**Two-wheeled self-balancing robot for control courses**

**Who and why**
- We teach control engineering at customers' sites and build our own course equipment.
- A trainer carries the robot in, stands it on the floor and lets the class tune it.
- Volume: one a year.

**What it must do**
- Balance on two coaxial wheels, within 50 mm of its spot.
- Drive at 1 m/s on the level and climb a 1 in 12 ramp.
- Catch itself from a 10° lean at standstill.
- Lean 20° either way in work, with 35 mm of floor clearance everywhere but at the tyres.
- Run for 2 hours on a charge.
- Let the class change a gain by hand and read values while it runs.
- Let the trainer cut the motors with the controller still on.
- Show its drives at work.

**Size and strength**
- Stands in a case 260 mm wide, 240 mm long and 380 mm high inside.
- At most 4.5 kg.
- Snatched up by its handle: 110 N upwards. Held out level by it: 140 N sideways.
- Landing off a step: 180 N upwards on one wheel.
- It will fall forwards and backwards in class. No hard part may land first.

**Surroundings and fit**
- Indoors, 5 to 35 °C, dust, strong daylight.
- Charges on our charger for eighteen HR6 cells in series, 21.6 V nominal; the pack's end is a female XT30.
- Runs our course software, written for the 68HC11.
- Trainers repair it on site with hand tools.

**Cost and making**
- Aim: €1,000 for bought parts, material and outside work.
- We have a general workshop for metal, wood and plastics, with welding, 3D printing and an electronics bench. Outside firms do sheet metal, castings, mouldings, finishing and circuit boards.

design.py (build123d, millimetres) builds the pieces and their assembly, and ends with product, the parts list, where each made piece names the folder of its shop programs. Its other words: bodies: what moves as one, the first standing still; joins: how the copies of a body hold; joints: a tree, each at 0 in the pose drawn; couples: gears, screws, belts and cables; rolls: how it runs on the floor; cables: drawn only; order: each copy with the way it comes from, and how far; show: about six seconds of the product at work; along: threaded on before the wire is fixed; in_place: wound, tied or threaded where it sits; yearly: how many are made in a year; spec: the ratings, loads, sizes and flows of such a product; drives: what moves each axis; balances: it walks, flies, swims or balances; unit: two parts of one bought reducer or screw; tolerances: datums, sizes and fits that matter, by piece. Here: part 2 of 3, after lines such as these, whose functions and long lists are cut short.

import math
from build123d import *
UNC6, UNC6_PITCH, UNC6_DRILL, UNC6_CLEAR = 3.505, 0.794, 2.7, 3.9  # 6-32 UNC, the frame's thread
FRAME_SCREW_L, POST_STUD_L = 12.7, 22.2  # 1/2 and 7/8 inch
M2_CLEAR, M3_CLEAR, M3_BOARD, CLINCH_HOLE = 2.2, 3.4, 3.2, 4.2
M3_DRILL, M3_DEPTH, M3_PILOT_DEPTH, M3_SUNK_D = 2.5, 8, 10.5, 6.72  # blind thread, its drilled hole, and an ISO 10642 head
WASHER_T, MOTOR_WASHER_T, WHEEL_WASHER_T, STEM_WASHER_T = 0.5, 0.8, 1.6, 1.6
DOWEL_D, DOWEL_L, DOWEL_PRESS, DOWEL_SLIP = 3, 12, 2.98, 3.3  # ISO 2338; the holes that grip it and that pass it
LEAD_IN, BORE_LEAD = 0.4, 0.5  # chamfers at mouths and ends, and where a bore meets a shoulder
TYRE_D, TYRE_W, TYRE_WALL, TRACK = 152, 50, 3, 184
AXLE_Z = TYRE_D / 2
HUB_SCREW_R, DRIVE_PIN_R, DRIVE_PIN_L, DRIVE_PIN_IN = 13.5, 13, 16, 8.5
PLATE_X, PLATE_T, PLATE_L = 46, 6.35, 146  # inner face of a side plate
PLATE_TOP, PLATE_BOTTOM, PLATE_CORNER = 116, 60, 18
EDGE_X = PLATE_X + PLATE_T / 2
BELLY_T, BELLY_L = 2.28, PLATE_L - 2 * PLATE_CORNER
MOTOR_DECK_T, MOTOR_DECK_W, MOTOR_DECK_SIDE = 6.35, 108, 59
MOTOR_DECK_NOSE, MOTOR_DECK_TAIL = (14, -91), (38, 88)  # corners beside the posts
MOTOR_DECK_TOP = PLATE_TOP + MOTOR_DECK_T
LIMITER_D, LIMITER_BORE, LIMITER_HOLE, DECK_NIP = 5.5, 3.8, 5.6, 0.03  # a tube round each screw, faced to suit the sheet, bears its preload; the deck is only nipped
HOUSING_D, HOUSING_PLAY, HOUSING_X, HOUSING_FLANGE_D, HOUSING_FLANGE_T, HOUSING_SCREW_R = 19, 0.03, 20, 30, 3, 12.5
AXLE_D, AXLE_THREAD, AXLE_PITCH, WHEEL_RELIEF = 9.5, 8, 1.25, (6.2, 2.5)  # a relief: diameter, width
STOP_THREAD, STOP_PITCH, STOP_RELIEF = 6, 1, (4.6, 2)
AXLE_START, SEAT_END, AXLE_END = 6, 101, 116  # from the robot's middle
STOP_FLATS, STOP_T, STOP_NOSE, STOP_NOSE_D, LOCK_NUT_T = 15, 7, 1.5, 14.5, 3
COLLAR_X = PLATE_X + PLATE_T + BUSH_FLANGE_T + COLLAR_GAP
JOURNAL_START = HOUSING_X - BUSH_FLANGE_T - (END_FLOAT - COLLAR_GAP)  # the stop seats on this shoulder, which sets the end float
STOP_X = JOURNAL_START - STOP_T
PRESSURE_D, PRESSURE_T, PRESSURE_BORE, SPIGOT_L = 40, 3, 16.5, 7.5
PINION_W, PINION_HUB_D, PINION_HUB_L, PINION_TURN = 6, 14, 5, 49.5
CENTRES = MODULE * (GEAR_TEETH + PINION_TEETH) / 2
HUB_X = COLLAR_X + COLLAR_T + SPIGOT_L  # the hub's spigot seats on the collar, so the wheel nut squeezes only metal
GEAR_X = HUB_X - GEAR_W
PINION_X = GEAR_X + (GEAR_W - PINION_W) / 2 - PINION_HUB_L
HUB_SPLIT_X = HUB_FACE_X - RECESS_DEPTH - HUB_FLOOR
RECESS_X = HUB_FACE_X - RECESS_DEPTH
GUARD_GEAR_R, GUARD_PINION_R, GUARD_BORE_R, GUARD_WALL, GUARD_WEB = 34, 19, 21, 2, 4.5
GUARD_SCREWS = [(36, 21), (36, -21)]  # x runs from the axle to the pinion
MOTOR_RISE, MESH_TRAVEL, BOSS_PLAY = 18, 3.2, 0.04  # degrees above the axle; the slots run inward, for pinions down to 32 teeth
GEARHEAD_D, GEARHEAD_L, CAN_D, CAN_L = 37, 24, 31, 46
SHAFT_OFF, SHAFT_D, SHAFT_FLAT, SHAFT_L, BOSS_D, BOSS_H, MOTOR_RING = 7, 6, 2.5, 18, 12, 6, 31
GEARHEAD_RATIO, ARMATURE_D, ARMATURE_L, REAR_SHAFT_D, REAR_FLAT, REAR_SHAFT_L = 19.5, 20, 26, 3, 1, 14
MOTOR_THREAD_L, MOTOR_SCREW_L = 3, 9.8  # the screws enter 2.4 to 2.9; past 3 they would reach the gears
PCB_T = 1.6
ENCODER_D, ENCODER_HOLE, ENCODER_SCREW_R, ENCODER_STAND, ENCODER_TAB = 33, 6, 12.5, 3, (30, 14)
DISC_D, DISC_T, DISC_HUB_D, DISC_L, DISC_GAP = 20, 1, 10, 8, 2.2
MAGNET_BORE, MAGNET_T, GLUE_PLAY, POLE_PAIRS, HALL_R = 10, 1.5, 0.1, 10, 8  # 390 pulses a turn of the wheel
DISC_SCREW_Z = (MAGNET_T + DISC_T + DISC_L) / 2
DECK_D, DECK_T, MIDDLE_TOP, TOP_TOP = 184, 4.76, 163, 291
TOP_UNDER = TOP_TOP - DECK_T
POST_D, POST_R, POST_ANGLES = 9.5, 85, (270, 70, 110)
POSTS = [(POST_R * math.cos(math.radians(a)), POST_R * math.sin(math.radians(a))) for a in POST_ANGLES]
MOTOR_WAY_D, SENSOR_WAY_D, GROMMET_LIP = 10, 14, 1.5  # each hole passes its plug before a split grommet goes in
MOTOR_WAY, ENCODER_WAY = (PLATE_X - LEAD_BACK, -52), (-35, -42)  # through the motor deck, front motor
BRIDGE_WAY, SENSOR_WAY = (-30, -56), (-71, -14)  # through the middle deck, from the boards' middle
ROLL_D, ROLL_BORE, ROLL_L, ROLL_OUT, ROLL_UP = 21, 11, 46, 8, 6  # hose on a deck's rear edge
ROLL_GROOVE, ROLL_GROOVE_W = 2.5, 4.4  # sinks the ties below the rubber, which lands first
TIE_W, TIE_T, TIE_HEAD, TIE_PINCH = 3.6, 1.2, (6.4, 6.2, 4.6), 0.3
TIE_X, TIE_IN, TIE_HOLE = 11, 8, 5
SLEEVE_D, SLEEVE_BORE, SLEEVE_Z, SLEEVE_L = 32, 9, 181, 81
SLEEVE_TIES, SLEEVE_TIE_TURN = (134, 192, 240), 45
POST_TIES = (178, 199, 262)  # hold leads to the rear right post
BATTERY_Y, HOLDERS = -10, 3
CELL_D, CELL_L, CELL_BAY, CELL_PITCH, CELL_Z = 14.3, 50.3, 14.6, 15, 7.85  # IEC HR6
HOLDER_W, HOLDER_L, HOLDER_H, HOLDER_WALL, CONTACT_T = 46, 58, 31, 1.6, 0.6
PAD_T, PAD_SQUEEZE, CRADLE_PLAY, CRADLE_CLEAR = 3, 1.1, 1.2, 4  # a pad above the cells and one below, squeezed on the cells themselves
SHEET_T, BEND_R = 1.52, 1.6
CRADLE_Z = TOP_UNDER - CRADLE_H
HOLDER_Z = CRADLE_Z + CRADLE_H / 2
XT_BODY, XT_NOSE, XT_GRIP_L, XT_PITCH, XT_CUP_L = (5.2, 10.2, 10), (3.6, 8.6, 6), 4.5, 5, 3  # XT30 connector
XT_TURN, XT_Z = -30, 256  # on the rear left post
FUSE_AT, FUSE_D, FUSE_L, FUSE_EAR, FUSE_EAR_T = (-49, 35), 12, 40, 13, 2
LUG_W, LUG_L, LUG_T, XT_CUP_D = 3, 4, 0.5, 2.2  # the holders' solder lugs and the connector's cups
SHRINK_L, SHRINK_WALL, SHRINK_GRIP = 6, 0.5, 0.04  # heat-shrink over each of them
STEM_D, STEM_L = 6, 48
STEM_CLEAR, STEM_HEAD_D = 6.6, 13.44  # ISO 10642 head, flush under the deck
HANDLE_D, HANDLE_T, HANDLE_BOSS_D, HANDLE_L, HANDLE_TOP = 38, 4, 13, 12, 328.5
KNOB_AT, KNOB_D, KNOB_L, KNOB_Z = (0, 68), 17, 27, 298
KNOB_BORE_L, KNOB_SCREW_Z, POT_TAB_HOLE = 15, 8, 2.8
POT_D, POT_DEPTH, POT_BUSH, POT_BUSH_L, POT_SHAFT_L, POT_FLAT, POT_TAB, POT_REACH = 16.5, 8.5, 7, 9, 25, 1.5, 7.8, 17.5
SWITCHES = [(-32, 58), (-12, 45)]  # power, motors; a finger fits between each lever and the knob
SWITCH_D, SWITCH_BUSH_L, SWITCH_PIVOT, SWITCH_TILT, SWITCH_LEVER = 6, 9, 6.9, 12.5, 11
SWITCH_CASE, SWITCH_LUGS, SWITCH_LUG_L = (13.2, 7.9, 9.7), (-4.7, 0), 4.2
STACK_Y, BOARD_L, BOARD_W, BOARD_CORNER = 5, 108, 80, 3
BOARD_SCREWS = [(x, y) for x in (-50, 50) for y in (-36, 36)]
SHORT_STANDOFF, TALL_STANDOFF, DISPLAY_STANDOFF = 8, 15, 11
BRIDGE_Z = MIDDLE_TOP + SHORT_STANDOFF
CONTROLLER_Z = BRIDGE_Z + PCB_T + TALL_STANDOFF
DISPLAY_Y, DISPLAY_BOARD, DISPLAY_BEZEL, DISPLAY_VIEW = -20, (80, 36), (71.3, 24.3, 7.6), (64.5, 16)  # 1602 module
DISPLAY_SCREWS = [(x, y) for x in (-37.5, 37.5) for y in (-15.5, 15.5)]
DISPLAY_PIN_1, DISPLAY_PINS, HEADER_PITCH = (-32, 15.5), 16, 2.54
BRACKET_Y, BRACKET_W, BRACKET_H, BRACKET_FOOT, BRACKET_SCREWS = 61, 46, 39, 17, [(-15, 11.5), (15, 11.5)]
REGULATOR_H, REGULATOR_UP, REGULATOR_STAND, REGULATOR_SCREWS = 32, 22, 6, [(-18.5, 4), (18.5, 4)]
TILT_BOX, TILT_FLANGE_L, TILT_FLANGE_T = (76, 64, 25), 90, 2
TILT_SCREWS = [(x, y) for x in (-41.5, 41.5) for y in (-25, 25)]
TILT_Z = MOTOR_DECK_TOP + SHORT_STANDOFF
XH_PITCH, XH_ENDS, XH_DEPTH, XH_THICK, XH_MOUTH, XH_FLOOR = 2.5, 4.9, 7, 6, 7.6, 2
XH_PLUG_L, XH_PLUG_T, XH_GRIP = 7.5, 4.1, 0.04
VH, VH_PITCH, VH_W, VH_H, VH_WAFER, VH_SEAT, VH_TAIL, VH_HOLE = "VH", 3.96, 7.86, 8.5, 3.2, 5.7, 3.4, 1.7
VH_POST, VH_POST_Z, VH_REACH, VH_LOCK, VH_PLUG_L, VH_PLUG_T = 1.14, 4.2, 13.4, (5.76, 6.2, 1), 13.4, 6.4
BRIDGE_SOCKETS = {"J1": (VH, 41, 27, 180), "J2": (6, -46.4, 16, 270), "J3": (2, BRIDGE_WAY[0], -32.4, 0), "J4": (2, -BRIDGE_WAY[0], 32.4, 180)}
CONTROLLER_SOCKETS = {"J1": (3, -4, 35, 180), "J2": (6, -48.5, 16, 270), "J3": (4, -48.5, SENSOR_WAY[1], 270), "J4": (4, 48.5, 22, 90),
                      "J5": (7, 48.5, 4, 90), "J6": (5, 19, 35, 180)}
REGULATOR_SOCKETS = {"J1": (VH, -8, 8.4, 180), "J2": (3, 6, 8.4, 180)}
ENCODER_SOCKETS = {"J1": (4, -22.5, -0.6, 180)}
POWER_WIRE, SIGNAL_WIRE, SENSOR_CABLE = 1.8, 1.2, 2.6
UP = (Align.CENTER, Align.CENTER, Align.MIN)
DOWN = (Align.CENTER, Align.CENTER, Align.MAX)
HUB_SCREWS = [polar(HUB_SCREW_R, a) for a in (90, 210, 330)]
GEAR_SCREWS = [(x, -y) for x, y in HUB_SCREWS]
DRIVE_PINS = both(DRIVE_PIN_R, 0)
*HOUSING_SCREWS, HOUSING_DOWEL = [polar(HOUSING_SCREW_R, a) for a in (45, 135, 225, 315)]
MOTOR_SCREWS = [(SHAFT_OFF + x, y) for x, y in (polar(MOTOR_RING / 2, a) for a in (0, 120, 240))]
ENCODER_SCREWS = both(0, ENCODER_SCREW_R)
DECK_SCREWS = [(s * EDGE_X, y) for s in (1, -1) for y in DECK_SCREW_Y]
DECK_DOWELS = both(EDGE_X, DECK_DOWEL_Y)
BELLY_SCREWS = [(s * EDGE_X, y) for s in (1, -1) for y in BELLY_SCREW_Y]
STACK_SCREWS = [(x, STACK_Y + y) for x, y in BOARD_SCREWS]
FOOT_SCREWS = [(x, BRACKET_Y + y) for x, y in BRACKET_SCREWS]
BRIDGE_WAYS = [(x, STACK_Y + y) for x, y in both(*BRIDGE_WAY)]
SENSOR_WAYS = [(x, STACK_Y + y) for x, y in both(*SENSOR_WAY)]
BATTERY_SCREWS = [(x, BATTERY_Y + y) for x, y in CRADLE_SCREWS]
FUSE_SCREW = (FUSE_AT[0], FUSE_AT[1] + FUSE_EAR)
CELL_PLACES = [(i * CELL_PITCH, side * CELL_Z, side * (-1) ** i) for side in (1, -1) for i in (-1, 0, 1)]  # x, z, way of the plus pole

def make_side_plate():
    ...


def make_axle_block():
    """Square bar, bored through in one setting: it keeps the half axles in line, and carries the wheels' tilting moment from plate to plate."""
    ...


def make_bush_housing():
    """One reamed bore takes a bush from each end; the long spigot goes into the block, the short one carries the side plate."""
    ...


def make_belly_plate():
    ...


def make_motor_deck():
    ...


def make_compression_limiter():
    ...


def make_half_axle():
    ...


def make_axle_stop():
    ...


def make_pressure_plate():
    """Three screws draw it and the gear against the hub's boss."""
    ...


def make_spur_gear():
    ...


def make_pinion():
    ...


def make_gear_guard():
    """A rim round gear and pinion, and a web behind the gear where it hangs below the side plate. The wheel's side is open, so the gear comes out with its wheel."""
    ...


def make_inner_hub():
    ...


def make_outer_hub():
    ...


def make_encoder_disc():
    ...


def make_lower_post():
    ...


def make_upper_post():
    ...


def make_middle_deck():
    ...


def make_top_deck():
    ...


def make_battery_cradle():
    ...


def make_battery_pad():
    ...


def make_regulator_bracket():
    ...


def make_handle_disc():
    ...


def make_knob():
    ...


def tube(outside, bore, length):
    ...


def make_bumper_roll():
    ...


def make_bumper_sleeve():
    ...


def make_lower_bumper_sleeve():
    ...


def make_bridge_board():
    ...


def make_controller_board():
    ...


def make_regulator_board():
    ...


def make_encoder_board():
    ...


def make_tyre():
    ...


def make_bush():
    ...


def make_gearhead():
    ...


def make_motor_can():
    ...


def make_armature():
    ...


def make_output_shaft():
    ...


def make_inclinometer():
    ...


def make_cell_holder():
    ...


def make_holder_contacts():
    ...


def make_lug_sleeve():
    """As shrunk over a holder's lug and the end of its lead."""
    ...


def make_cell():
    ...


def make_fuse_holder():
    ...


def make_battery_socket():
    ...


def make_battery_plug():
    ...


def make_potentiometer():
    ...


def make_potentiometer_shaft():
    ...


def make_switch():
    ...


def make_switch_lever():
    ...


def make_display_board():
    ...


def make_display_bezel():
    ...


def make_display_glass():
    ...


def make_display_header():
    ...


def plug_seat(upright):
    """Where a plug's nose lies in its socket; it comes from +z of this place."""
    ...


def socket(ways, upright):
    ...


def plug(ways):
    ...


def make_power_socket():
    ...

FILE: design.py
def make_power_plug():
    latch = VH_H - VH_POST_Z + 0.2
    with BuildPart() as housing:
        Box(VH_W, VH_PLUG_T, VH_PLUG_L, align=UP)
        chamfer(housing.edges().group_by(Axis.Z)[0], LEAD_IN)
        with Locations((0, 0, VH_LOCK[1] + 1)):
            Box(4, latch, 1.5, align=(Align.CENTER, Align.MIN, Align.MIN))
        with Locations((0, latch, 1)):
            Box(4, 1, VH_PLUG_L - 1, align=(Align.CENTER, Align.MIN, Align.MIN))  # latch, without its hook
        with GridLocations(VH_PITCH, 0, 2, 1):
            Box(VH_POST, VH_POST - XH_GRIP, VH_REACH - VH_SEAT + 1, align=UP, mode=Mode.SUBTRACT)
            with Locations((0, 0, VH_PLUG_L)):
                Box(3, 4, 0.4, align=DOWN, mode=Mode.SUBTRACT)
    return housing.part


def grommet(hole):
    with BuildPart() as ring:
        with Locations((0, 0, DECK_T / 2)):
            Cylinder(hole / 2, DECK_T)
        with Locations((0, 0, -GROMMET_LIP / 2), (0, 0, DECK_T + GROMMET_LIP / 2)):
            Cylinder(hole / 2 + GROMMET_LIP, GROMMET_LIP)
        Hole(hole / 2 - GROMMET_LIP)
        fillet(ring.edges().group_by(Axis.Z)[0] + ring.edges().group_by(Axis.Z)[-1], 0.8)
    return ring.part


def roll_tie(deck_t):
    """A tie round a bumper roll and through its deck; the origin is on the deck's edge, at the roll's side."""
    bearing = math.sqrt(TIE_HOLE**2 - TIE_W**2) / 2 - TIE_IN
    with BuildPart() as tie:
        with BuildSketch(Plane.YZ) as loop:
            with Locations((ROLL_OUT, ROLL_UP)):
                Circle(ROLL_D / 2 - ROLL_GROOVE - TIE_PINCH)
            Rectangle(-bearing, deck_t, align=(Align.MAX, Align.MAX))
            make_hull()
            inside = loop.face()
            offset(amount=TIE_T)
            add(inside, mode=Mode.SUBTRACT)
        extrude(amount=TIE_W / 2, both=True)
        with Locations((0, bearing / 2, -deck_t - 0.3)):
            Box(TIE_HEAD[1], TIE_HEAD[0], TIE_HEAD[2], align=DOWN)
    return tie.part


def make_socket_tie():
    """Round the battery's socket and the post behind it."""
    with BuildPart() as tie:
        with BuildSketch() as loop:
            Rectangle(*XT_BODY[:2])
            with Locations((-(XT_BODY[0] + POST_D) / 2, 0)):
                Circle(POST_D / 2)
            make_hull()
            inside = loop.face()
            offset(amount=TIE_T)
            add(inside, mode=Mode.SUBTRACT)
        extrude(amount=TIE_W / 2, both=True)
        with Locations((XT_BODY[0] / 2 + 0.3, 0)):
            Box(TIE_HEAD[2], TIE_HEAD[0], TIE_HEAD[1], align=(Align.MIN, Align.CENTER, Align.CENTER))
    return tie.part


def make_post_tie():
    """Round a post and the lead ahead of it."""
    with BuildPart() as tie:
        with BuildSketch() as loop:
            Circle(POST_D / 2)
            with Locations((0, -(POST_D + SENSOR_CABLE) / 2)):
                Circle(SENSOR_CABLE / 2)
            make_hull()
            inside = loop.face()
            offset(amount=TIE_T)
            add(inside, mode=Mode.SUBTRACT)
        extrude(amount=TIE_W / 2, both=True)
        with Locations((POST_D / 2 + 0.3, 0)):
            Box(TIE_HEAD[2], TIE_HEAD[0], TIE_HEAD[1], align=(Align.MIN, Align.CENTER, Align.CENTER))
    return tie.part


def make_sleeve_tie():
    radius = SLEEVE_D / 2 - TIE_T / 2
    with BuildPart() as tie:
        Cylinder(radius + TIE_T, TIE_W)
        with Locations((0, radius + TIE_HEAD[2] / 2)):
            Box(TIE_HEAD[0], TIE_HEAD[2], TIE_HEAD[1])
        Hole(radius)
    return tie.part


def screw(d, length, head_d, head_h, key, dome=False):
    with BuildPart() as piece:
        Cylinder(d / 2, length, align=DOWN)
        chamfer(piece.edges().group_by(Axis.Z)[0], 0.12 * d)
        Cylinder(head_d / 2, head_h, align=UP)
        fillet(piece.edges().group_by(Axis.Z)[-1], 0.8 * head_h if dome else 0.1 * head_h)
        with BuildSketch(Plane.XY.offset(head_h)):
            RegularPolygon(key / 2, 6, major_radius=False)
        extrude(amount=-0.55 * head_h, mode=Mode.SUBTRACT)
    return piece.part


def countersunk(d, length, head_d, key):
    """The top of its head lies on z = 0."""
    with BuildPart() as piece:
        Cylinder(d / 2, length, align=DOWN)
        chamfer(piece.edges().group_by(Axis.Z)[0], 0.1 * d)
        Cone(d / 2, head_d / 2, (head_d - d) / 2, align=DOWN)
        with BuildSketch():
            RegularPolygon(key / 2, 6, major_radius=False)
        extrude(amount=-0.38 * d, mode=Mode.SUBTRACT)
    return piece.part


def rod(d, length, key):
    """A set screw, down from z = 0."""
    with BuildPart() as piece:
        Cylinder(d / 2, length, align=DOWN)
        chamfer(piece.edges().filter_by(GeomType.CIRCLE), 0.1 * d)
        with BuildSketch():
            RegularPolygon(key / 2, 6, major_radius=False)
        extrude(amount=-1.5, mode=Mode.SUBTRACT)
    return piece.part


def pin(length):
    with BuildPart() as piece:
        Cylinder(DOWEL_D / 2, length, align=UP)
        chamfer(piece.edges().filter_by(GeomType.CIRCLE), 0.3)
    return piece.part


def nut(d, flats, height, collar=0):
    with BuildPart() as piece:
        Cylinder(0.58 * flats, height, align=UP)
        chamfer(piece.edges().filter_by(GeomType.CIRCLE), 0.08 * flats)
        with BuildSketch():
            RegularPolygon(flats / 2, 6, major_radius=False)
        extrude(amount=height, mode=Mode.INTERSECT)
        if collar:
            with Locations((0, 0, height)):
                Cone(0.47 * flats, 0.4 * flats, collar, align=UP)  # holds the nylon ring
        Hole(d / 2)
    return piece.part


def standoff(length):
    with BuildPart() as piece:
        with BuildSketch():
            RegularPolygon(2.75, 6, major_radius=False, rotation=30)
        extrude(amount=length)
        Cylinder(1.5, 6, align=DOWN)
        chamfer(piece.edges().group_by(Axis.Z)[0], 0.3)
        with Locations((0, 0, length)):
            Hole(1.5, 6)
    return piece.part


def make_clinch_nut():
    with BuildPart() as piece:
        Cylinder(3.15, 1.5, align=UP)
        Cylinder(CLINCH_HOLE / 2, 0.9, align=DOWN)
        Hole(1.5)
    return piece.part


# Places. The right drive is the left one turned half round.
FLIP = Rot(180, 0, 0)
SIDES = [Rot(0, 0, turn) * Location(Plane((0, 0, AXLE_Z), (0, 1, 0), (1, 0, 0))) for turn in (0, 180)]
DRIVES = [side * Rot(0, 0, 180 - MOTOR_RISE) for side in SIDES]
MOTORS = [drive * Pos(CENTRES, 0, PLATE_X) for drive in DRIVES]
CANS = [motor * Pos(SHAFT_OFF, 0, -GEARHEAD_L) for motor in MOTORS]
PINIONS = [drive * Pos(CENTRES, 0, PINION_X) * Rot(0, 0, PINION_TURN) for drive in DRIVES]
ENCODERS = [can * Pos(0, 0, -CAN_L - ENCODER_STAND) * FLIP for can in CANS]
DISCS = [encoder * Pos(0, 0, PCB_T + DISC_GAP) for encoder in ENCODERS]
BRIDGE, CONTROLLER = Pos(0, STACK_Y, BRIDGE_Z), Pos(0, STACK_Y, CONTROLLER_Z)
DISPLAY = CONTROLLER * Pos(0, DISPLAY_Y, PCB_T + DISPLAY_STANDOFF)
REGULATOR = Location(Plane((0, BRACKET_Y + REGULATOR_STAND, MIDDLE_TOP + REGULATOR_UP), (-1, 0, 0), (0, 1, 0)))
CELL_HOLDERS = [Pos(i * HOLDER_W, BATTERY_Y, HOLDER_Z) for i in (-1, 0, 1)]
BATTERY_SOCKET = Pos(*POSTS[1], XT_Z) * Rot(0, 0, XT_TURN) * Pos((POST_D + XT_BODY[0]) / 2, 0)
LUGS = [holder * Location((x, HOLDER_L / 2, CELL_Z), (-90, 0, 0)) for holder in CELL_HOLDERS for x in (-CELL_PITCH, CELL_PITCH)]
CUPS = [BATTERY_SOCKET * end * Pos(0, y) for end in (Pos(0, 0, XT_BODY[2]), Pos(0, 0, -XT_GRIP_L) * FLIP) for y in (-XT_PITCH / 2, XT_PITCH / 2)]
BUMPERS = [Pos(0, DECK_D / 2, TOP_TOP), Pos(0, DECK_D / 2, MIDDLE_TOP), Pos(0, MOTOR_DECK_TAIL[1], PLATE_TOP) * Rot(0, 180, 0)]
BOARDS = {"Bridge board-1": (BRIDGE, BRIDGE_SOCKETS), "Controller board-1": (CONTROLLER, CONTROLLER_SOCKETS), "Regulator board-1": (REGULATOR, REGULATOR_SOCKETS),
          "Encoder board-1": (ENCODERS[0], ENCODER_SOCKETS), "Encoder board-2": (ENCODERS[1], ENCODER_SOCKETS)}


def connectors():
    """For each (board, reference): the socket's and the plug's copy, each with its place."""
    found, used = {}, []
    for board, (place, sockets) in BOARDS.items():
        upright = sockets is CONTROLLER_SOCKETS
        for reference, (ways, x, y, turn) in sockets.items():
            at = place * Pos(x, y, PCB_T) * Rot(0, 0, turn)
            if ways == VH:
                names, seat = ("Power socket", "Power plug"), Location((0, -VH_SEAT, VH_POST_Z), (90, 0, 0))
            else:
                names, seat = (f"{'Upright' if upright else 'Angled'} socket {ways} way", f"Plug {ways} way"), plug_seat(upright)
            used += names
            found[board, reference] = [(f"{name}-{used.count(name)}", spot) for name, spot in zip(names, (at, at * seat))]
    return found


CONNECTORS = connectors()


def places_of(piece):
    return [place for pair in CONNECTORS.values() for name, place in pair if name.startswith(piece)]


if __name__ == "__main__":
    side_plate, bush, half_axle, axle_stop, pressure_plate = make_side_plate(), make_bush(), make_half_axle(), make_axle_stop(), make_pressure_plate()
    spur_gear, pinion, inner_hub, outer_hub, tyre = make_spur_gear(), make_pinion(), make_inner_hub(), make_outer_hub(), make_tyre()
    gearhead, motor_can, armature, output_shaft = make_gearhead(), make_motor_can(), make_armature(), make_output_shaft()
    encoder_board, encoder_disc, lower_post, upper_post = make_encoder_board(), make_encoder_disc(), make_lower_post(), make_upper_post()
    cell_holder, holder_contacts, cell, bumper_roll = make_cell_holder(), make_holder_contacts(), make_cell(), make_bumper_roll()
    battery_pad, motor_screw, switch_washer = make_battery_pad(), screw(3, MOTOR_SCREW_L, 5.5, 3, 2.5), tube(11, 6.4, WASHER_T)
    bush_housing, limiter, encoder_magnet = make_bush_housing(), make_compression_limiter(), tube(DISC_D, MAGNET_BORE, MAGNET_T)
    gear_guard = make_gear_guard()
    housing_screw, gear_screw = screw(3, 16, 5.7, 1.65, 2, dome=True), countersunk(3, 16, M3_SUNK_D, 2)
    lug_sleeve, cup_sleeve = make_lug_sleeve(), tube(XT_CUP_D + 2 * SHRINK_WALL, XT_CUP_D - SHRINK_GRIP, SHRINK_L)
    power_socket, power_plug, post_tie = make_power_socket(), make_power_plug(), make_post_tie()
    switch, switch_lever, clinch_nut = make_switch(), make_switch_lever(), make_clinch_nut()
    sleeve_tie, deck_tie, low_tie = make_sleeve_tie(), roll_tie(DECK_T), roll_tie(MOTOR_DECK_T)
    frame_screw, board_screw = screw(UNC6, FRAME_SCREW_L, 5.7, 3.5, 2.8), screw(3, 6, 5.7, 1.65, 2, dome=True)
    m2_screw, m3_screw, hub_screw = screw(2, 6, 3.8, 2, 1.5), screw(3, 10, 5.5, 3, 2.5), screw(3, 35, 5.5, 3, 2.5)
    set_screw, dowel, drive_pin, post_stud = rod(3, 4, 1.5), pin(DOWEL_L), pin(DRIVE_PIN_L), rod(UNC6, POST_STUD_L, 1.6)
    frame_washer, motor_washer, wheel_washer = tube(8, 3.7, WASHER_T), tube(9, 3.2, MOTOR_WASHER_T), tube(16, 8.4, WHEEL_WASHER_T)
    lock_nut, wheel_nut, switch_nut = nut(STOP_THREAD, 10, LOCK_NUT_T), nut(AXLE_THREAD, 13, 6.8, 2.4), nut(SWITCH_D, 8, 2)
    short_standoff, tall_standoff, display_standoff = standoff(SHORT_STANDOFF), standoff(TALL_STANDOFF), nut(2, 4, DISPLAY_STANDOFF)
    clinch_standoff, motor_grommet, sensor_grommet = tube(CLINCH_HOLE, 3, REGULATOR_STAND), grommet(MOTOR_WAY_D), grommet(SENSOR_WAY_D)
    angled, upright, plugs = {n: socket(n, False) for n in (2, 3, 4, 6)}, {n: socket(n, True) for n in range(3, 8)}, {n: plug(n) for n in range(2, 8)}
    assembly = Compound(children=[
        Pos(0, 0, PLATE_TOP) * make_motor_deck(),  # Motor deck-1
        *[s * Pos(0, 0, PLATE_X) * side_plate for s in SIDES],  # Side plate
        SIDES[0] * make_axle_block(),  # Axle block-1
        *[s * Pos(0, 0, HOUSING_X) * bush_housing for s in SIDES],  # Bush housing
        Pos(0, 0, PLATE_BOTTOM - BELLY_T) * make_belly_plate(),  # Belly plate-1
        *[s * Pos(0, 0, PLATE_X + PLATE_T) * bush for s in SIDES],  # Bush
        *[s * Pos(0, 0, HOUSING_X) * FLIP * bush for s in SIDES],  # Bush
        *[Pos(x, y, MOTOR_DECK_TOP - DOWEL_L) * dowel for x, y in DECK_DOWELS],  # Dowel
        *[s * Pos(*HOUSING_DOWEL, PLATE_X - (HOUSING_FLANGE_T + DOWEL_L) / 2) * dowel for s in SIDES],  # Dowel
        *[s * Pos(x, y, PLATE_X + PLATE_T) * housing_screw for s in SIDES for x, y in HOUSING_SCREWS],  # Housing screw, thread lock
        *[Pos(x, y, PLATE_TOP) * limiter for x, y in DECK_SCREWS],  # Compression limiter
        *[Pos(x, y, PLATE_TOP + DECK_NIP) * limiter for x, y in POSTS],  # Compression limiter
        *[Pos(x, y, MOTOR_DECK_TOP) * frame_washer for x, y in DECK_SCREWS],  # Frame washer
        *[Pos(x, y, PLATE_TOP) * FLIP * frame_washer for x, y in POSTS],  # Frame washer
        *[Pos(x, y, MOTOR_DECK_TOP + WASHER_T) * frame_screw for x, y in DECK_SCREWS],  # Frame screw
        *[Pos(x, y, PLATE_TOP - WASHER_T) * FLIP * frame_screw for x, y in POSTS],  # Frame screw
        *[Pos(x, y, PLATE_BOTTOM - BELLY_T) * FLIP * frame_screw for x, y in BELLY_SCREWS],  # Frame screw
        *[Pos(x, y, TOP_TOP) * frame_screw for x, y in POSTS],  # Frame screw
        *[m * gearhead for m in MOTORS],  # Gearhead
        *[c * motor_can for c in CANS],  # Motor can
        *[c * armature for c in CANS],  # Armature
        *[m * Rot(0, 0, PINION_TURN) * output_shaft for m in MOTORS],  # Output shaft
        *[m * Pos(x, y, PLATE_T) * motor_washer for m in MOTORS for x, y in MOTOR_SCREWS],  # Motor washer
        *[m * Pos(x, y, PLATE_T + MOTOR_WASHER_T) * motor_screw for m in MOTORS for x, y in MOTOR_SCREWS],  # Motor screw, thread lock
        *[p * pinion for p in PINIONS],  # Pinion
        *[p * Location((SHAFT_FLAT + 4, 0, PINION_HUB_L / 2), (0, 90, 0)) * set_screw for p in PINIONS],  # Set screw, thread lock
        *[e * encoder_board for e in ENCODERS],  # Encoder board
        *[e * Pos(x, y, PCB_T) * m2_screw for e in ENCODERS for x, y in ENCODER_SCREWS],  # Small screw, thread lock
        *[d * encoder_disc for d in DISCS],  # Encoder disc
        *[d * encoder_magnet for d in DISCS],  # Encoder magnet
        *[d * Location((REAR_FLAT + 4, 0, DISC_SCREW_Z), (0, 90, 0)) * set_screw for d in DISCS],  # Set screw, thread lock
        *[d * Pos(0, 0, COLLAR_X) * half_axle for d in DRIVES],  # Half axle
        *[s * Pos(0, 0, STOP_X) * axle_stop for s in SIDES],  # Axle stop
        *[s * Pos(0, 0, STOP_X) * FLIP * lock_nut for s in SIDES],  # Lock nut
        *[d * Pos(0, 0, GEAR_X - PRESSURE_T) * pressure_plate for d in DRIVES],  # Pressure plate
        *[d * Pos(x, y, GEAR_X - PRESSURE_T) * FLIP * gear_screw for d in DRIVES for x, y in GEAR_SCREWS],  # Gear screw, thread lock
        *[d * Pos(0, 0, GEAR_X) * spur_gear for d in DRIVES],  # Spur gear
        *[d * Pos(0, 0, HUB_X) * inner_hub for d in DRIVES],  # Inner hub
        *[d * Pos(x, y, HUB_X + DRIVE_PIN_IN - DRIVE_PIN_L) * drive_pin for d in DRIVES for x, y in DRIVE_PINS],  # Drive pin
        *[d * Pos(0, 0, TRACK / 2) * tyre for d in DRIVES],  # Tyre
        *[d * Pos(0, 0, HUB_SPLIT_X) * outer_hub for d in DRIVES],  # Outer hub
        *[d * Pos(x, y, RECESS_X) * hub_screw for d in DRIVES for x, y in HUB_SCREWS],  # Hub screw, thread lock
        *[d * Pos(0, 0, RECESS_X) * wheel_washer for d in DRIVES],  # Wheel washer
        *[d * Pos(0, 0, RECESS_X + WHEEL_WASHER_T) * wheel_nut for d in DRIVES],  # Wheel nut
        *[Pos(x, y, MOTOR_DECK_TOP) * short_standoff for x, y in TILT_SCREWS],  # Short standoff
        Pos(0, 0, TILT_Z) * make_inclinometer(),  # Inclinometer-1
        *[Pos(x, y, TILT_Z + TILT_FLANGE_T) * board_screw for x, y in TILT_SCREWS],  # Button screw
        *[Pos(x, y, MOTOR_DECK_TOP) * lower_post for x, y in POSTS],  # Lower post
        *[Pos(x, y, MIDDLE_TOP + (POST_STUD_L - DECK_T) / 2) * post_stud for x, y in POSTS],  # Post stud
        Pos(0, 0, MIDDLE_TOP - DECK_T) * make_middle_deck(),  # Middle deck-1
        *[Pos(x, y, MIDDLE_TOP - DECK_T) * motor_grommet for x, y in BRIDGE_WAYS],  # Motor grommet
        *[Pos(x, y, MIDDLE_TOP - DECK_T) * sensor_grommet for x, y in SENSOR_WAYS],  # Sensor grommet
        *[Pos(x, y, MIDDLE_TOP) * upper_post for x, y in POSTS],  # Upper post
        *[Pos(x, y, MIDDLE_TOP) * short_standoff for x, y in STACK_SCREWS],  # Short standoff
        BRIDGE * make_bridge_board(),  # Bridge board-1
        *[BRIDGE * Pos(x, y, PCB_T) * tall_standoff for x, y in BOARD_SCREWS],  # Tall standoff
        CONTROLLER * make_controller_board(),  # Controller board-1
        *[CONTROLLER * Pos(x, y, PCB_T) * board_screw for x, y in BOARD_SCREWS],  # Button screw
        *[DISPLAY * Pos(x, y, -DISPLAY_STANDOFF) * display_standoff for x, y in DISPLAY_SCREWS],  # Display standoff
        *[DISPLAY * Pos(x, y, -DISPLAY_STANDOFF - PCB_T) * FLIP * m2_screw for x, y in DISPLAY_SCREWS],  # Small screw, thread lock
        *[DISPLAY * Pos(x, y, PCB_T) * m2_screw for x, y in DISPLAY_SCREWS],  # Small screw, thread lock
        DISPLAY * Pos(*DISPLAY_PIN_1, -DISPLAY_STANDOFF) * make_display_header(),  # Display header-1
        DISPLAY * make_display_board(),  # Display board-1
        DISPLAY * Pos(0, 0, PCB_T) * make_display_bezel(),  # Display bezel-1
        DISPLAY * Pos(0, 0, PCB_T) * make_display_glass(),  # Display glass-1
        Pos(0, BRACKET_Y, MIDDLE_TOP) * make_regulator_bracket(),  # Regulator bracket-1
        *[Pos(x, y, MIDDLE_TOP + SHEET_T) * board_screw for x, y in FOOT_SCREWS],  # Button screw
        *[REGULATOR * Pos(x, y, -REGULATOR_STAND) * clinch_standoff for x, y in REGULATOR_SCREWS],  # Clinch standoff
        REGULATOR * make_regulator_board(),  # Regulator board-1
        *[REGULATOR * Pos(x, y, PCB_T) * board_screw for x, y in REGULATOR_SCREWS],  # Button screw
        *[p * angled[2] for p in places_of("Angled socket 2")],  # Angled socket 2 way
        *[p * angled[3] for p in places_of("Angled socket 3")],  # Angled socket 3 way
        *[p * angled[4] for p in places_of("Angled socket 4")],  # Angled socket 4 way
        *[p * angled[6] for p in places_of("Angled socket 6")],  # Angled socket 6 way
        *[p * upright[3] for p in places_of("Upright socket 3")],  # Upright socket 3 way
        *[p * upright[4] for p in places_of("Upright socket 4")],  # Upright socket 4 way
        *[p * upright[5] for p in places_of("Upright socket 5")],  # Upright socket 5 way
        *[p * upright[6] for p in places_of("Upright socket 6")],  # Upright socket 6 way
        *[p * upright[7] for p in places_of("Upright socket 7")],  # Upright socket 7 way
        *[p * plugs[2] for p in places_of("Plug 2")],  # Plug 2 way
        *[p * plugs[3] for p in places_of("Plug 3")],  # Plug 3 way
        *[p * plugs[4] for p in places_of("Plug 4")],  # Plug 4 way
        *[p * plugs[5] for p in places_of("Plug 5")],  # Plug 5 way
        *[p * plugs[6] for p in places_of("Plug 6")],  # Plug 6 way
        *[p * plugs[7] for p in places_of("Plug 7")],  # Plug 7 way
        *[p * power_socket for p in places_of("Power socket")],  # Power socket
        *[p * power_plug for p in places_of("Power plug")],  # Power plug
        Pos(0, 0, TOP_UNDER) * make_top_deck(),  # Top deck-1
        *[Pos(0, BATTERY_Y, z) * battery_pad for z in (TOP_UNDER - PAD_T, CRADLE_Z)],  # Battery pad
        Pos(0, BATTERY_Y, CRADLE_Z) * make_battery_cradle(),  # Battery cradle-1
        *[Pos(x, y, TOP_UNDER - SHEET_T) * FLIP * clinch_nut for x, y in BATTERY_SCREWS],  # Clinch nut
        *[Pos(x, y, TOP_TOP) * m3_screw for x, y in BATTERY_SCREWS],  # Cradle screw
        *[h * cell_holder for h in CELL_HOLDERS],  # Cell holder
        *[h * holder_contacts for h in CELL_HOLDERS],  # Holder contacts
        *[lug * lug_sleeve for lug in LUGS],  # Lug sleeve
        *[h * Location((x, way * (HOLDER_L / 2 - HOLDER_WALL - CONTACT_T - CELL_L), z), (-90 * way, 0, 0)) * cell for h in CELL_HOLDERS for x, z, way in CELL_PLACES],  # Cell
        Pos(*FUSE_AT, TOP_UNDER) * make_fuse_holder(),  # Fuse holder-1
        Pos(*FUSE_SCREW, TOP_UNDER - FUSE_EAR_T) * FLIP * board_screw,  # Button screw
        BATTERY_SOCKET * make_battery_socket(),  # Battery socket-1
        BATTERY_SOCKET * make_battery_plug(),  # Battery plug-1
        *[cup * cup_sleeve for cup in CUPS],  # Cup sleeve
        BATTERY_SOCKET * Pos(0, 0, XT_BODY[2] / 2) * make_socket_tie(),  # Socket tie-1
        *[Pos(x, y, TOP_UNDER) * switch for x, y in SWITCHES],  # Switch
        *[Location((x, y, TOP_UNDER + SWITCH_PIVOT), (0, SWITCH_TILT, 0)) * switch_lever for x, y in SWITCHES],  # Switch lever
        *[Pos(x, y, TOP_TOP) * switch_washer for x, y in SWITCHES],  # Switch washer
        *[Pos(x, y, TOP_TOP + WASHER_T) * switch_nut for x, y in SWITCHES],  # Switch nut
        Pos(*KNOB_AT, TOP_UNDER) * make_potentiometer(),  # Potentiometer-1
        Pos(*KNOB_AT, TOP_UNDER) * make_potentiometer_shaft(),  # Potentiometer shaft-1
        Pos(*KNOB_AT, TOP_TOP) * nut(POT_BUSH, 10, 2),  # Potentiometer nut-1
        Pos(*KNOB_AT, KNOB_Z) * make_knob(),  # Knob-1
        Pos(*KNOB_AT, KNOB_Z) * Location((POT_FLAT + 6, 0, KNOB_SCREW_Z), (0, 90, 0)) * rod(3, 6, 1.5),  # Knob screw-1
        Pos(0, 0, TOP_UNDER) * FLIP * countersunk(STEM_D, STEM_L, STEM_HEAD_D, 4),  # Handle stem-1
        Pos(0, 0, TOP_TOP) * tube(12, 6.4, STEM_WASHER_T),  # Stem washer-1
        Pos(0, 0, TOP_TOP + STEM_WASHER_T) * nut(STEM_D, 10, 5.2),  # Stem nut-1
        Pos(0, 0, HANDLE_TOP - HANDLE_L) * make_handle_disc(),  # Handle disc-1
        Pos(0, 0, HANDLE_TOP) * nut(STEM_D, 10, 5.2),  # Stem nut-2
        *[b * Location((-ROLL_L / 2, ROLL_OUT, ROLL_UP), (0, 90, 0)) * bumper_roll for b in BUMPERS],  # Bumper roll
        *[b * Pos(x, 0) * deck_tie for b in BUMPERS[:2] for x in (-TIE_X, TIE_X)],  # Roll tie
        *[BUMPERS[2] * Pos(x, 0) * low_tie for x in (-TIE_X, TIE_X)],  # Low roll tie
        Pos(*POSTS[0], SLEEVE_Z) * make_bumper_sleeve(),  # Bumper sleeve-1
        Pos(*POSTS[0], MOTOR_DECK_TOP) * make_lower_bumper_sleeve(),  # Lower bumper sleeve-1
        *[Pos(*POSTS[0], z) * Rot(0, 0, SLEEVE_TIE_TURN) * sleeve_tie for z in SLEEVE_TIES],  # Sleeve tie
        *[Pos(*POSTS[2], z) * post_tie for z in POST_TIES],  # Post tie
        *[d * Pos(0, 0, PLATE_X + PLATE_T) * gear_guard for d in DRIVES],  # Gear guard
        *[d * Pos(x, y, PLATE_X + PLATE_T + GUARD_WALL) * board_screw for d in DRIVES for x, y in GUARD_SCREWS],  # Button screw
    ])


def made(folder, material, finish, **more):
    return {"folder": folder, "material": material, "finish": finish, **more}


def bought(name, material, finish, grams, *threads, **more):
    return {"bought": name, "material": material, "finish": finish, "grams": grams, **({"threads": list(threads)} if threads else {}), **more}


def thread(male, d, pitch, start, end, at=(0, 0)):
    return {"male": male, "d": d, "pitch": pitch, "from": [*at, start], "to": [*at, end]}


def copies(piece, *numbers):
    return [f"{piece}-{n}" for n in numbers]


def put(names, way=None, travel=30):
    step = {"put": [names] if isinstance(names, str) else names}
    return {**step, "from": [round(v, 4) for v in way], "travel": travel} if way else step


def way_of(place, local=(0, 0, 1)):
    return tuple((place * Pos(*local)).position - place.position)


def soldered(board):
    """Steps that put a board's sockets on it."""
    return [put([pair[0][0] for (name, _), pair in CONNECTORS.items() if name == board], way_of(BOARDS[board][0]), 12)]


def plugged(board):
    return [put(pair[1][0], way_of(pair[1][1]), 8) for (name, _), pair in CONNECTORS.items() if name == board]


ABOVE, BELOW, BEHIND, AHEAD = (0, 0, 1), (0, 0, -1), (0, 1, 0), (0, -1, 0)
HANDS = [(1, "left", (1, 0, 0), (-1, 0, 0)), (2, "right", (-1, 0, 0), (1, 0, 0))]  # copy number, name, outward, inward


def three(piece, n):
    """The three copies that belong to side n."""
    return copies(piece, *range(3 * n - 2, 3 * n + 1))


def drive_steps(n, hand, out, back):
    """The motor is pushed to the outer end of its slots and its screws go to 0.5 N m before the pinion covers them; they aren't touched again."""
    return [{"group": f"{hand} encoder", "steps": [put(f"Encoder board-{n}"), *soldered(f"Encoder board-{n}")]},
            {"group": f"{hand} disc", "steps": [put(f"Encoder disc-{n}"), put(f"Encoder magnet-{n}", out)]},
            {"group": f"{hand} motor", "steps": [
                put([f"{piece}-{n}" for piece in ("Gearhead", "Motor can", "Armature", "Output shaft")]), put(f"@{hand} encoder", back),
                put(copies("Small screw, thread lock", 2 * n - 1, 2 * n), back),
                put(f"@{hand} disc", back), put(f"Set screw, thread lock-{n + 2}", way_of(DISCS[n - 1], (1, 0, 0)), 20), *plugged(f"Encoder board-{n}")]},
            {"group": f"{hand} side", "steps": [
                put(f"Side plate-{n}"), put(f"Dowel-{n}", ABOVE), put(f"@{hand} motor", back),
                put(three("Motor washer", n), out), put(three("Motor screw, thread lock", n), out),
                put(f"Pinion-{n}", out), put(f"Set screw, thread lock-{n}", way_of(PINIONS[n - 1], (1, 0, 0)), 40),
                put(f"Gear guard-{n}", out), put(copies("Button screw", 2 * n + 12, 2 * n + 13), out)]}]


def axle_steps(n, hand, out, back):
    """One sizing pin lies through both bushes as they are pressed. The stop goes to 3 N m on its shoulder, against a key in the axle, and so does its lock nut."""
    return {"group": f"{hand} axle", "steps": [put(f"Bush housing-{n}"), put(f"Bush-{n}", out), put(f"Bush-{n + 2}", back), put(f"Dowel-{n + 2}", out),
                                               put(f"Half axle-{n}", out, 60), put(f"Axle stop-{n}", back), put(f"Lock nut-{n}", back)]}


def wheel_steps(n, hand, out, back):
    """The gear is part of the wheel, which goes onto its axle at any angle. The wheel nut goes to 5 N m against a key in the axle."""
    return [{"group": f"{hand} wheel", "steps": [
                put(f"Inner hub-{n}"), put(copies("Drive pin", 2 * n - 1, 2 * n), back), put(f"Spur gear-{n}", back), put(f"Pressure plate-{n}", back),
                put(three("Gear screw, thread lock", n), back), put(f"Tyre-{n}", out, 50), put(f"Outer hub-{n}", out), put(three("Hub screw, thread lock", n), out, 50)]},
            put(f"@{hand} wheel", out, 70), put(f"Wheel washer-{n}", out), put(f"Wheel nut-{n}", out)]


def switch_steps(n):
    """The lever leans, so hole and nut pass it on a slant."""
    lean = SWITCH_LEVER * math.sin(math.radians(SWITCH_TILT))
    return [{"put": [f"Switch-{n}", f"Switch lever-{n}"], "path": [[0, 0, -SWITCH_BUSH_L - 0.2], [-lean, 0, -SWITCH_LEVER], [0, 0, -10]]},
            *[{"put": [f"{piece}-{n}"], "path": [[0, 0, SWITCH_BUSH_L - DECK_T + 0.2 - rise], [lean, 0, SWITCH_LEVER], [0, 0, 10]]}
              for piece, rise in (("Switch washer", 0), ("Switch nut", WASHER_T))]]


def holder_steps(n):
    return {"group": f"pack {n}", "steps": [put([f"Cell holder-{n}", f"Holder contacts-{n}"]), put(copies("Lug sleeve", 2 * n - 1, 2 * n), BEHIND),
                                            put(copies("Cell", *range(6 * n - 5, 6 * n - 2)), ABOVE), put(copies("Cell", *range(6 * n - 2, 6 * n + 1)), BELOW)]}


def wheel_body(n):
    singles = ("Half axle", "Axle stop", "Lock nut", "Pressure plate", "Spur gear", "Inner hub", "Outer hub", "Tyre", "Wheel washer", "Wheel nut")
    several = copies("Drive pin", 2 * n - 1, 2 * n) + three("Gear screw, thread lock", n) + three("Hub screw, thread lock", n)
    return [f"{piece}-{n}" for piece in singles] + several


def hinge(name, at, axis=(1, 0, 0), **more):
    return {"name": name, "type": "hinge", "on": "frame", "moves": name, "at": list(at), "axis": list(axis), **more}


def cable(d, colour, *corners):
    """A lead that sweeps round the corners, touching each leg between them at its middle."""
    legs = [(Vector(a), Vector(b)) for a, b in zip(corners, corners[1:])]
    points = [legs[0][0], *[(a + b) / 2 for a, b in legs[1:-1]], legs[-1][1]]
    return {"d": d, "finish": f"{colour} plastic",
            "through": [["frame", [round(v, 2) for v in p], [round(v, 3) for v in (b - a).normalized()]] for p, (a, b) in zip(points, legs)]}


def into(board, reference, lead, pin=None):
    """The last two corners of a lead: ahead of a plug, and in it."""
    ways, seat = BOARDS[board][1][reference][0], CONNECTORS[board, reference][1][1]
    ways, pitch, length = (2, VH_PITCH, VH_PLUG_L) if ways == VH else (ways, XH_PITCH, XH_PLUG_L)
    x = pitch * (pin - (ways + 1) / 2) if pin else 0
    return [(seat * Pos(x, 0, length + z)).position for z in (lead, 0)]


def out_of(*plug_end):
    return into(*plug_end)[::-1]


def motor_leads(n, way):
    """Up through both decks to the bridge; way is -1 for the front motor."""
    x, y, z = -way * MOTOR_WAY[0], CANS[n - 1].position.Y, CANS[n - 1].position.Z + CAN_D / 2 + 1
    ends = [into("Bridge board-1", f"J{n + 2}", 14, pin) for pin in (1, 2)]
    return [cable(POWER_WIRE, colour, (x + way * side, y, z), (x + way * side, y, TILT_Z), (end[0].X, end[0].Y, MIDDLE_TOP - 14), *end)
            for colour, side, end in zip(("red", "black"), (1.1, -1.1), ends)]

def encoder_lead(n, way, y):
    """Through the motor deck, round the inclinometer's corner, and through the middle deck at y."""
    x, (u, v), end = -way * SENSOR_WAY[0], ENCODER_WAY, into("Controller board-1", f"J{n + 2}", 13)
    return cable(SENSOR_CABLE, "dark grey", *out_of(f"Encoder board-{n}", "J1", 8), (-way * u, -way * v, PLATE_TOP - 3), (-way * (u - 2), -way * (v - 2), TILT_Z + 4),
                 (way * 58, way * 38, 142), (x, y, 146), (x, y, 174), (x, y, end[0].Z), *end)


def battery_lug(k):
    """The k-th of the holders' six lugs, from plus to minus, and a corner behind it."""
    return [(LUGS[k] * Pos(0, 0, LUG_L + back)).position for back in (0, 11)]


def battery_cup(pole, plug, lead=11):
    """A solder cup of the battery's connector (pole: 1 for plus, -1 for minus), and a corner beyond it."""
    way, z = (-1, -XT_GRIP_L - XT_CUP_L) if plug else (1, XT_BODY[2] + XT_CUP_L)
    return [(BATTERY_SOCKET * Pos(0, -pole * XT_PITCH / 2, z + way * beyond)).position for beyond in (0, lead)]


def switch_lug(n, k, drop=9):
    (x, y), z = SWITCHES[n - 1], TOP_UNDER - SWITCH_CASE[2] - SWITCH_LUG_L
    return [(x + SWITCH_LUGS[k], y, z - down) for down in (0, drop)]


def knob_lead(pin, colour):
    lug, step = Vector(KNOB_AT[0] + POT_REACH, KNOB_AT[1] + 5 * (pin - 2), TOP_UNDER - 3.5), 2 * (2 - pin)
    return cable(SIGNAL_WIRE, colour, lug, lug + (12 + step, 0, 0), (22 + step, 64, 256), (5 + step, 48, 238), *into("Controller board-1", "J6", 18, 2 * pin - 1))


def down_post(*heights):
    """Corners of a lead that is tied to the rear right post."""
    return [(POSTS[2][0], POSTS[2][1] - (POST_D + SENSOR_CABLE) / 2, z) for z in heights]


def logic_wire(pin, colour):
    start, end = out_of("Bridge board-1", "J2", 9, pin), into("Controller board-1", "J2", 9, pin)
    return cable(SIGNAL_WIRE, colour, *start, (start[1].X, start[1].Y, CONTROLLER_Z + 4), (start[1].X, start[1].Y, end[0].Z), *end)


FUSE_IN, FUSE_OUT = Vector(*FUSE_AT, TOP_UNDER) + (0, FUSE_D / 2, -9), Vector(*FUSE_AT, TOP_UNDER) + (FUSE_D / 2, 0, 6 - FUSE_L)
TILT_LEAD, TAP_OFF = Vector(TILT_FLANGE_L / 2, 0, TILT_Z + TILT_BOX[2] / 2), Vector(switch_lug(1, 1)[0]) + (0, 1, 2)
GEARMOTOR = "DC gear motor 37 mm, 24 V, spur gearbox 19.5:1, 400 rpm, 0.2 N m, stall 1.55 A, D shaft 6 x 18, suppressed, rear shaft for an encoder"
HOLDER = "battery holder 6 x AA, back to back, solder lugs; three in series, 21.6 V 2.5 Ah"
POT = "rotary potentiometer 16 mm, 10k linear, D shaft 25, M7"
TOGGLE = "toggle switch M6, on-off, SPST, 5 A 28 V DC"
LCD = "character LCD module 1602, 16 x 2, 80 x 36, 5 V"
SHRINK = "heat-shrink sleeve 4.8, 3:1, polyolefin, cut to 6"
TIE = "cable tie 3.6 x 140, nylon, 180 N"
ALUMINIUM, SHEET = "aluminium 6061-T6", "aluminium 5052-H32"

product = {
    "name": "NBot two-wheeled self-balancing robot",
    "yearly": 1,
    "pieces": {
        "Motor deck": made("motor_deck", "PC", "clear"),
        "Side plate": made("side_plate", ALUMINIUM, "aluminium"),
        "Axle block": made("axle_block", ALUMINIUM, "aluminium"),
        "Bush housing": made("bush_housing", ALUMINIUM, "aluminium"),
        "Compression limiter": made("compression_limiter", ALUMINIUM, "aluminium"),
        "Belly plate": made("belly_plate", SHEET, "aluminium"),
        "Half axle": made("half_axle", "stainless steel 303", "stainless steel", threads=[
            thread(True, STOP_THREAD, STOP_PITCH, AXLE_START - COLLAR_X, JOURNAL_START - STOP_RELIEF[1] - COLLAR_X),
            thread(True, AXLE_THREAD, AXLE_PITCH, SEAT_END + WHEEL_RELIEF[1] - COLLAR_X, AXLE_END - COLLAR_X)]),
        "Axle stop": made("axle_stop", "free-cutting steel 11SMnPb30", "zinc steel", threads=[thread(False, STOP_THREAD, STOP_PITCH, 0, STOP_T)]),
        "Pressure plate": made("pressure_plate", ALUMINIUM, "aluminium"),
        "Spur gear": made("spur_gear", "acetal (POM)", "black plastic"),
        "Pinion": made("pinion", "brass C360", "brass"),
        "Gear guard": made("gear_guard", "PC", "clear"),
        "Inner hub": made("inner_hub", ALUMINIUM, "aluminium"),
        "Outer hub": made("outer_hub", ALUMINIUM, "aluminium"),
        "Encoder disc": made("encoder_disc", ALUMINIUM, "aluminium"),
        "Lower post": made("lower_post", ALUMINIUM, "aluminium"),
        "Upper post": made("upper_post", ALUMINIUM, "aluminium"),
        "Middle deck": made("middle_deck", ALUMINIUM, "aluminium"),
        "Top deck": made("top_deck", ALUMINIUM, "aluminium", threads=[thread(False, 3, 0.5, 0, DECK_T, FUSE_SCREW)]),
        "Battery cradle": made("battery_cradle", SHEET, "aluminium"),
        "Battery pad": made("battery_pad", "foam", "black foam"),
        "Regulator bracket": made("regulator_bracket", SHEET, "aluminium"),
        "Handle disc": made("handle_disc", ALUMINIUM, "aluminium", threads=[thread(False, STEM_D, 1, 0, HANDLE_L)]),
        "Knob": made("knob", ALUMINIUM, "aluminium"),
        "Bumper roll": made("bumper_roll", "rubber EPDM", "black rubber"),
        "Bumper sleeve": made("bumper_sleeve", "foam", "black foam"),
        "Lower bumper sleeve": made("lower_bumper_sleeve", "rubber EPDM", "black rubber"),
        "Controller board": made("controller_board", "FR4", "green"),
        "Bridge board": made("bridge_board", "FR4", "green"),
        "Regulator board": made("regulator_board", "FR4", "green"),
        "Encoder board": made("encoder_board", "FR4", "green"),
        "Tyre": bought("model aircraft tyre 6 inch, 152 x 50, ribbed, hollow", "rubber", "black rubber", 190),
        "Bush": bought("flanged sintered bush 3/8 x 1/2 x 5/16 inch, SAE 841", "sintered bronze, oil-soaked", "bronze", 4),
        "Gearhead": bought(GEARMOTOR, "zinc", "zinc steel", 70, *[thread(False, 3, 0.5, 0, -MOTOR_THREAD_L, at) for at in MOTOR_SCREWS]),
        "Motor can": bought(GEARMOTOR, "steel", "black paint", 80,
                            *[thread(False, 2, 0.4, -CAN_L - ENCODER_STAND, ENCODER_STAND - CAN_L, at) for at in ENCODER_SCREWS]),
        "Armature": bought(GEARMOTOR, "steel", "steel", 45),
        "Output shaft": bought(GEARMOTOR, "steel", "steel", 9),
        "Encoder magnet": bought("ring magnet 20 x 10 x 1.5, bonded neodymium, 20 poles on its face", "neodymium", "black", 2.1),
        "Inclinometer": bought("inclinometer sensor with gyroscope and accelerometer, analogue output, 5 V 30 mA", "ABS", "black plastic", 85),
        "Cell holder": bought(HOLDER, "PP", "black plastic", 12),
        "Holder contacts": bought(HOLDER, "spring steel", "nickel", 3),
        "Cell": {"bought": "CELL AA", "finish": "dark grey plastic", "grams": 30},  # NiMH, 1.2 V, 2500 mAh
        "Fuse holder": bought("in-line fuse holder with mounting ear, fuse 5 x 20, 2.5 A slow", "PA6", "black plastic", 8),
        "Battery socket": bought("battery connector XT30U-M, keyed, 15 A", "PA66", "black plastic", 0.9),
        "Battery plug": bought("battery connector XT30U-F, keyed, 15 A", "PA66", "black plastic", 0.9),
        "Lug sleeve": bought(SHRINK, "polyolefin", "black plastic", 0.05),
        "Cup sleeve": bought(SHRINK, "polyolefin", "black plastic", 0.03),
        "Switch": bought(TOGGLE, "brass", "nickel", 3.4, thread(True, SWITCH_D, 0.75, 0.5, SWITCH_BUSH_L)),
        "Switch lever": bought(TOGGLE, "brass", "chrome", 0.9),
        "Switch nut": bought("panel nut M6 x 0.75", "brass", "nickel", 0.5, thread(False, SWITCH_D, 0.75, 0, 2)),
        "Potentiometer": bought(POT, "zinc steel", "zinc steel", 6.5, thread(True, POT_BUSH, 0.75, 1, POT_BUSH_L)),
        "Potentiometer shaft": bought(POT, "aluminium", "aluminium", 1.9),
        "Potentiometer nut": bought("panel nut M7 x 0.75", "brass", "nickel", 0.8, thread(False, POT_BUSH, 0.75, 0, 2)),
        "Display board": bought(LCD, "glass-filled epoxy board", "green", 9.7),
        "Display bezel": bought(LCD, "mild steel", "black", 8),
        "Display glass": bought(LCD, "glass", "#6f8290 plastic", 15),
        "Display header": bought("stacking pin header 1 x 16, 2.54 mm pitch, body 10 high", "PBT", "black plastic", 2),
        **{f"Angled socket {n} way": bought(f"JST XH socket S{n}B-XH-A-1, 3 A", "PA66", "white plastic", 0.2 * n) for n in (2, 3, 4, 6)},
        **{f"Upright socket {n} way": bought(f"JST XH socket B{n}B-XH-A, 3 A", "PA66", "white plastic", 0.2 * n) for n in range(3, 8)},
        **{f"Plug {n} way": bought(f"JST XH plug XHP-{n}, keyed, 3 A", "PA66", "white plastic", 0.1 * n) for n in range(2, 8)},
        "Power socket": bought("JST VH socket S2P-VH, 10 A", "PA66", "white plastic", 0.8),
        "Power plug": bought("JST VH plug VHR-2N, keyed, latched, 10 A", "PA66", "white plastic", 0.7),
        "Motor grommet": bought("split rubber grommet, hole 10, bore 7, panel 3/16 inch", "rubber", "black rubber", 0.5),
        "Sensor grommet": bought("split rubber grommet, hole 14, bore 11, panel 3/16 inch", "rubber", "black rubber", 0.8),
        "Roll tie": bought(TIE, "pa66", "natural white nylon", 0.6, flexible=True),
        "Low roll tie": bought(TIE, "pa66", "natural white nylon", 0.6, flexible=True),
        "Socket tie": bought(TIE, "pa66", "natural white nylon", 0.4, flexible=True),
        "Sleeve tie": bought(TIE, "pa66", "natural white nylon", 0.7, flexible=True),
        "Post tie": bought(TIE, "pa66", "natural white nylon", 0.4, flexible=True),
        "Frame screw": bought("socket cap screw 6-32 x 1/2 inch, nylon patch", "stainless steel", "stainless steel", 1.4, thread(True, UNC6, UNC6_PITCH, 0, -FRAME_SCREW_L)),
        "Handle stem": bought("countersunk socket screw M6 x 50, class 10.9, fully threaded, cut to 48", "steel", "zinc steel", 10,
                              thread(True, STEM_D, 1, (STEM_D - STEM_HEAD_D) / 2, -STEM_L)),
        "Motor screw, thread lock": bought("socket cap screw M3 x 10, class 12.9, ground to 9.8 within 0.05", "steel", "blackened steel", 0.9,
                                           thread(True, 3, 0.5, 0, -MOTOR_SCREW_L)),
        "Post stud": bought("socket set screw 6-32 x 7/8 inch, nylon patch", "stainless steel", "stainless steel", 1.3, thread(True, UNC6, UNC6_PITCH, 0, -POST_STUD_L)),
        "Frame washer": bought("plain washer No. 6, 3.7 x 8 x 0.5", "stainless steel", "stainless steel", 0.15),
        "Motor washer": bought("large washer ISO 7093 M3, 3.2 x 9 x 0.8", "steel", "zinc steel", 0.35),
        "Switch washer": bought("internal tooth lock washer M6, 6.4 x 11, 0.5 pressed flat", "spring steel", "nickel", 0.2),
        "Short standoff": bought("male-female hexagon standoff M3 x 8 + 6, 5.5 across flats", "brass", "nickel", 1.7,
                                 thread(True, 3, 0.5, 0, -6), thread(False, 3, 0.5, SHORT_STANDOFF, SHORT_STANDOFF - 6)),
        "Tall standoff": bought("male-female hexagon standoff M3 x 15 + 6, 5.5 across flats", "brass", "nickel", 3.3,
                                thread(True, 3, 0.5, 0, -6), thread(False, 3, 0.5, TALL_STANDOFF, TALL_STANDOFF - 6)),
        "Display standoff": bought("hexagon standoff M2 x 11, female-female, 4 across flats", "brass", "nickel", 1, thread(False, 2, 0.4, 0, DISPLAY_STANDOFF)),
        "Clinch standoff": {"bought": "STANDOFF M3x6"},
        "Clinch nut": {"bought": "CLINCH M3"},
        "Dowel": {"bought": "ISO2338 3x12"},
        "Drive pin": {"bought": "ISO2338 3x16"},
        "Housing screw, thread lock": {"bought": "ISO7380 M3x16"},
        "Gear screw, thread lock": {"bought": "ISO10642 M3x16"},
        "Cradle screw": {"bought": "ISO4762 M3x10"},
        "Hub screw, thread lock": {"bought": "ISO4762 M3x35"},
        "Small screw, thread lock": {"bought": "ISO4762 M2x6"},
        "Button screw": {"bought": "ISO7380 M3x6"},
        "Set screw, thread lock": {"bought": "ISO4026 M3x4"},
        "Knob screw": {"bought": "ISO4026 M3x6"},
        "Wheel washer": {"bought": "ISO7089 M8"},
        "Stem washer": {"bought": "ISO7089 M6"},
        "Lock nut": {"bought": "ISO4035 M6"},
        "Wheel nut": {"bought": "ISO7040 M8"},
        "Stem nut": {"bought": "ISO4032 M6"},
    },
    "bodies": {
        "frame": ["Motor deck-1"],
        **{f"{hand} wheel": wheel_body(n) for n, hand, *_ in HANDS},
        **{f"{hand} pinion": [f"Output shaft-{n}", f"Pinion-{n}", f"Set screw, thread lock-{n}"] for n, hand, *_ in HANDS},
        **{f"{hand} armature": [f"Armature-{n}", f"Encoder disc-{n}", f"Encoder magnet-{n}", f"Set screw, thread lock-{n + 2}"] for n, hand, *_ in HANDS},
        "knob": ["Potentiometer shaft-1", "Knob-1", "Knob screw-1"],
        "power switch": ["Switch lever-1"],
        "motor switch": ["Switch lever-2"],
    },
    "joins": [
        *[[f"Bush-{n}", seat, "press"] for n, seat in enumerate(copies("Bush housing", 1, 2, 1, 2), 1)],
        *[[f"Dowel-{n}", seat, "press"] for n, seat in enumerate(copies("Side plate", 1, 2) + copies("Bush housing", 1, 2), 1)],
        *[[f"Drive pin-{n}", f"{piece}-{(n + 1) // 2}", "press"] for n in range(1, 5) for piece in ("Inner hub", "Spur gear")],
        *[[f"Encoder magnet-{n}", f"Encoder disc-{n}", "glue"] for n in (1, 2)],
        *[[f"Tyre-{n}", f"Inner hub-{n}", "press"] for n in (1, 2)],  # stretched on both hubs' barrels and pinched between their flanges
        *[[f"Clinch nut-{n}", "Battery cradle-1", "press"] for n in range(1, 5)],
        *[[f"Clinch standoff-{n}", "Regulator bracket-1", "press"] for n in (1, 2)],
        *[[pair[0][0], board, "solder"] for (board, _), pair in CONNECTORS.items()],  # by pins through the board; those of the XH sockets aren't drawn
        *[[pair[1][0], pair[0][0], "press"] for pair in CONNECTORS.values()],  # held by their contacts and two small catches
        ["Display header-1", "Controller board-1", "solder"], ["Display header-1", "Display board-1", "solder"],
        ["Battery pad-1", "Top deck-1", "glue"], ["Battery pad-2", "Battery cradle-1", "glue"],
        ["Battery plug-1", "Battery socket-1", "press"],  # held by its split pins
        ["Socket tie-1", "Battery socket-1", "tie"], ["Socket tie-1", "Upper post-2", "tie"],
        *[[f"Lug sleeve-{n}", f"Holder contacts-{(n + 1) // 2}", "press"] for n in range(1, 7)],  # shrunk on, like those on the cups
        *[[f"Cup sleeve-{n}", half, "press"] for n, half in enumerate(copies("Battery socket", 1, 1) + copies("Battery plug", 1, 1), 1)],
        ["Bumper sleeve-1", "Upper post-1", "press"], ["Lower bumper sleeve-1", "Lower post-1", "press"],
        ["Sleeve tie-1", "Lower bumper sleeve-1", "tie"], *[[tie, "Bumper sleeve-1", "tie"] for tie in copies("Sleeve tie", 2, 3)],
        *[[tie, "Upper post-3", "tie"] for tie in copies("Post tie", 1, 2, 3)],
        *[[tie, held, "tie"] for ties, pair in ((copies("Roll tie", 1, 2), ("Bumper roll-1", "Top deck-1")), (copies("Roll tie", 3, 4), ("Bumper roll-2", "Middle deck-1")),
                                                (copies("Low roll tie", 1, 2), ("Bumper roll-3", "Motor deck-1"))) for tie in ties for held in pair],
    ],
    "joints": [  # the frame also leans 20 degrees each way about the axle and turns about z, on the tyres and with no joint of its own
        *[hinge(f"{hand} wheel", (out[0] * EDGE_X, 0, AXLE_Z)) for n, hand, out, _ in HANDS],
        *[hinge(f"{hand} pinion", MOTORS[n - 1].position) for n, hand, *_ in HANDS],
        *[hinge(f"{hand} armature", CANS[n - 1].position) for n, hand, *_ in HANDS],
        hinge("knob", (*KNOB_AT, TOP_TOP), ABOVE, range=[-150, 150], holds_by=["Potentiometer shaft-1", "Potentiometer-1"]),
        *[hinge(name, (*SWITCHES[n - 1], TOP_UNDER + SWITCH_PIVOT), BEHIND, range=[-2 * SWITCH_TILT, 0], holds_by=[f"Switch lever-{n}", f"Switch-{n}"])
          for n, name in ((1, "power switch"), (2, "motor switch"))],
    ],
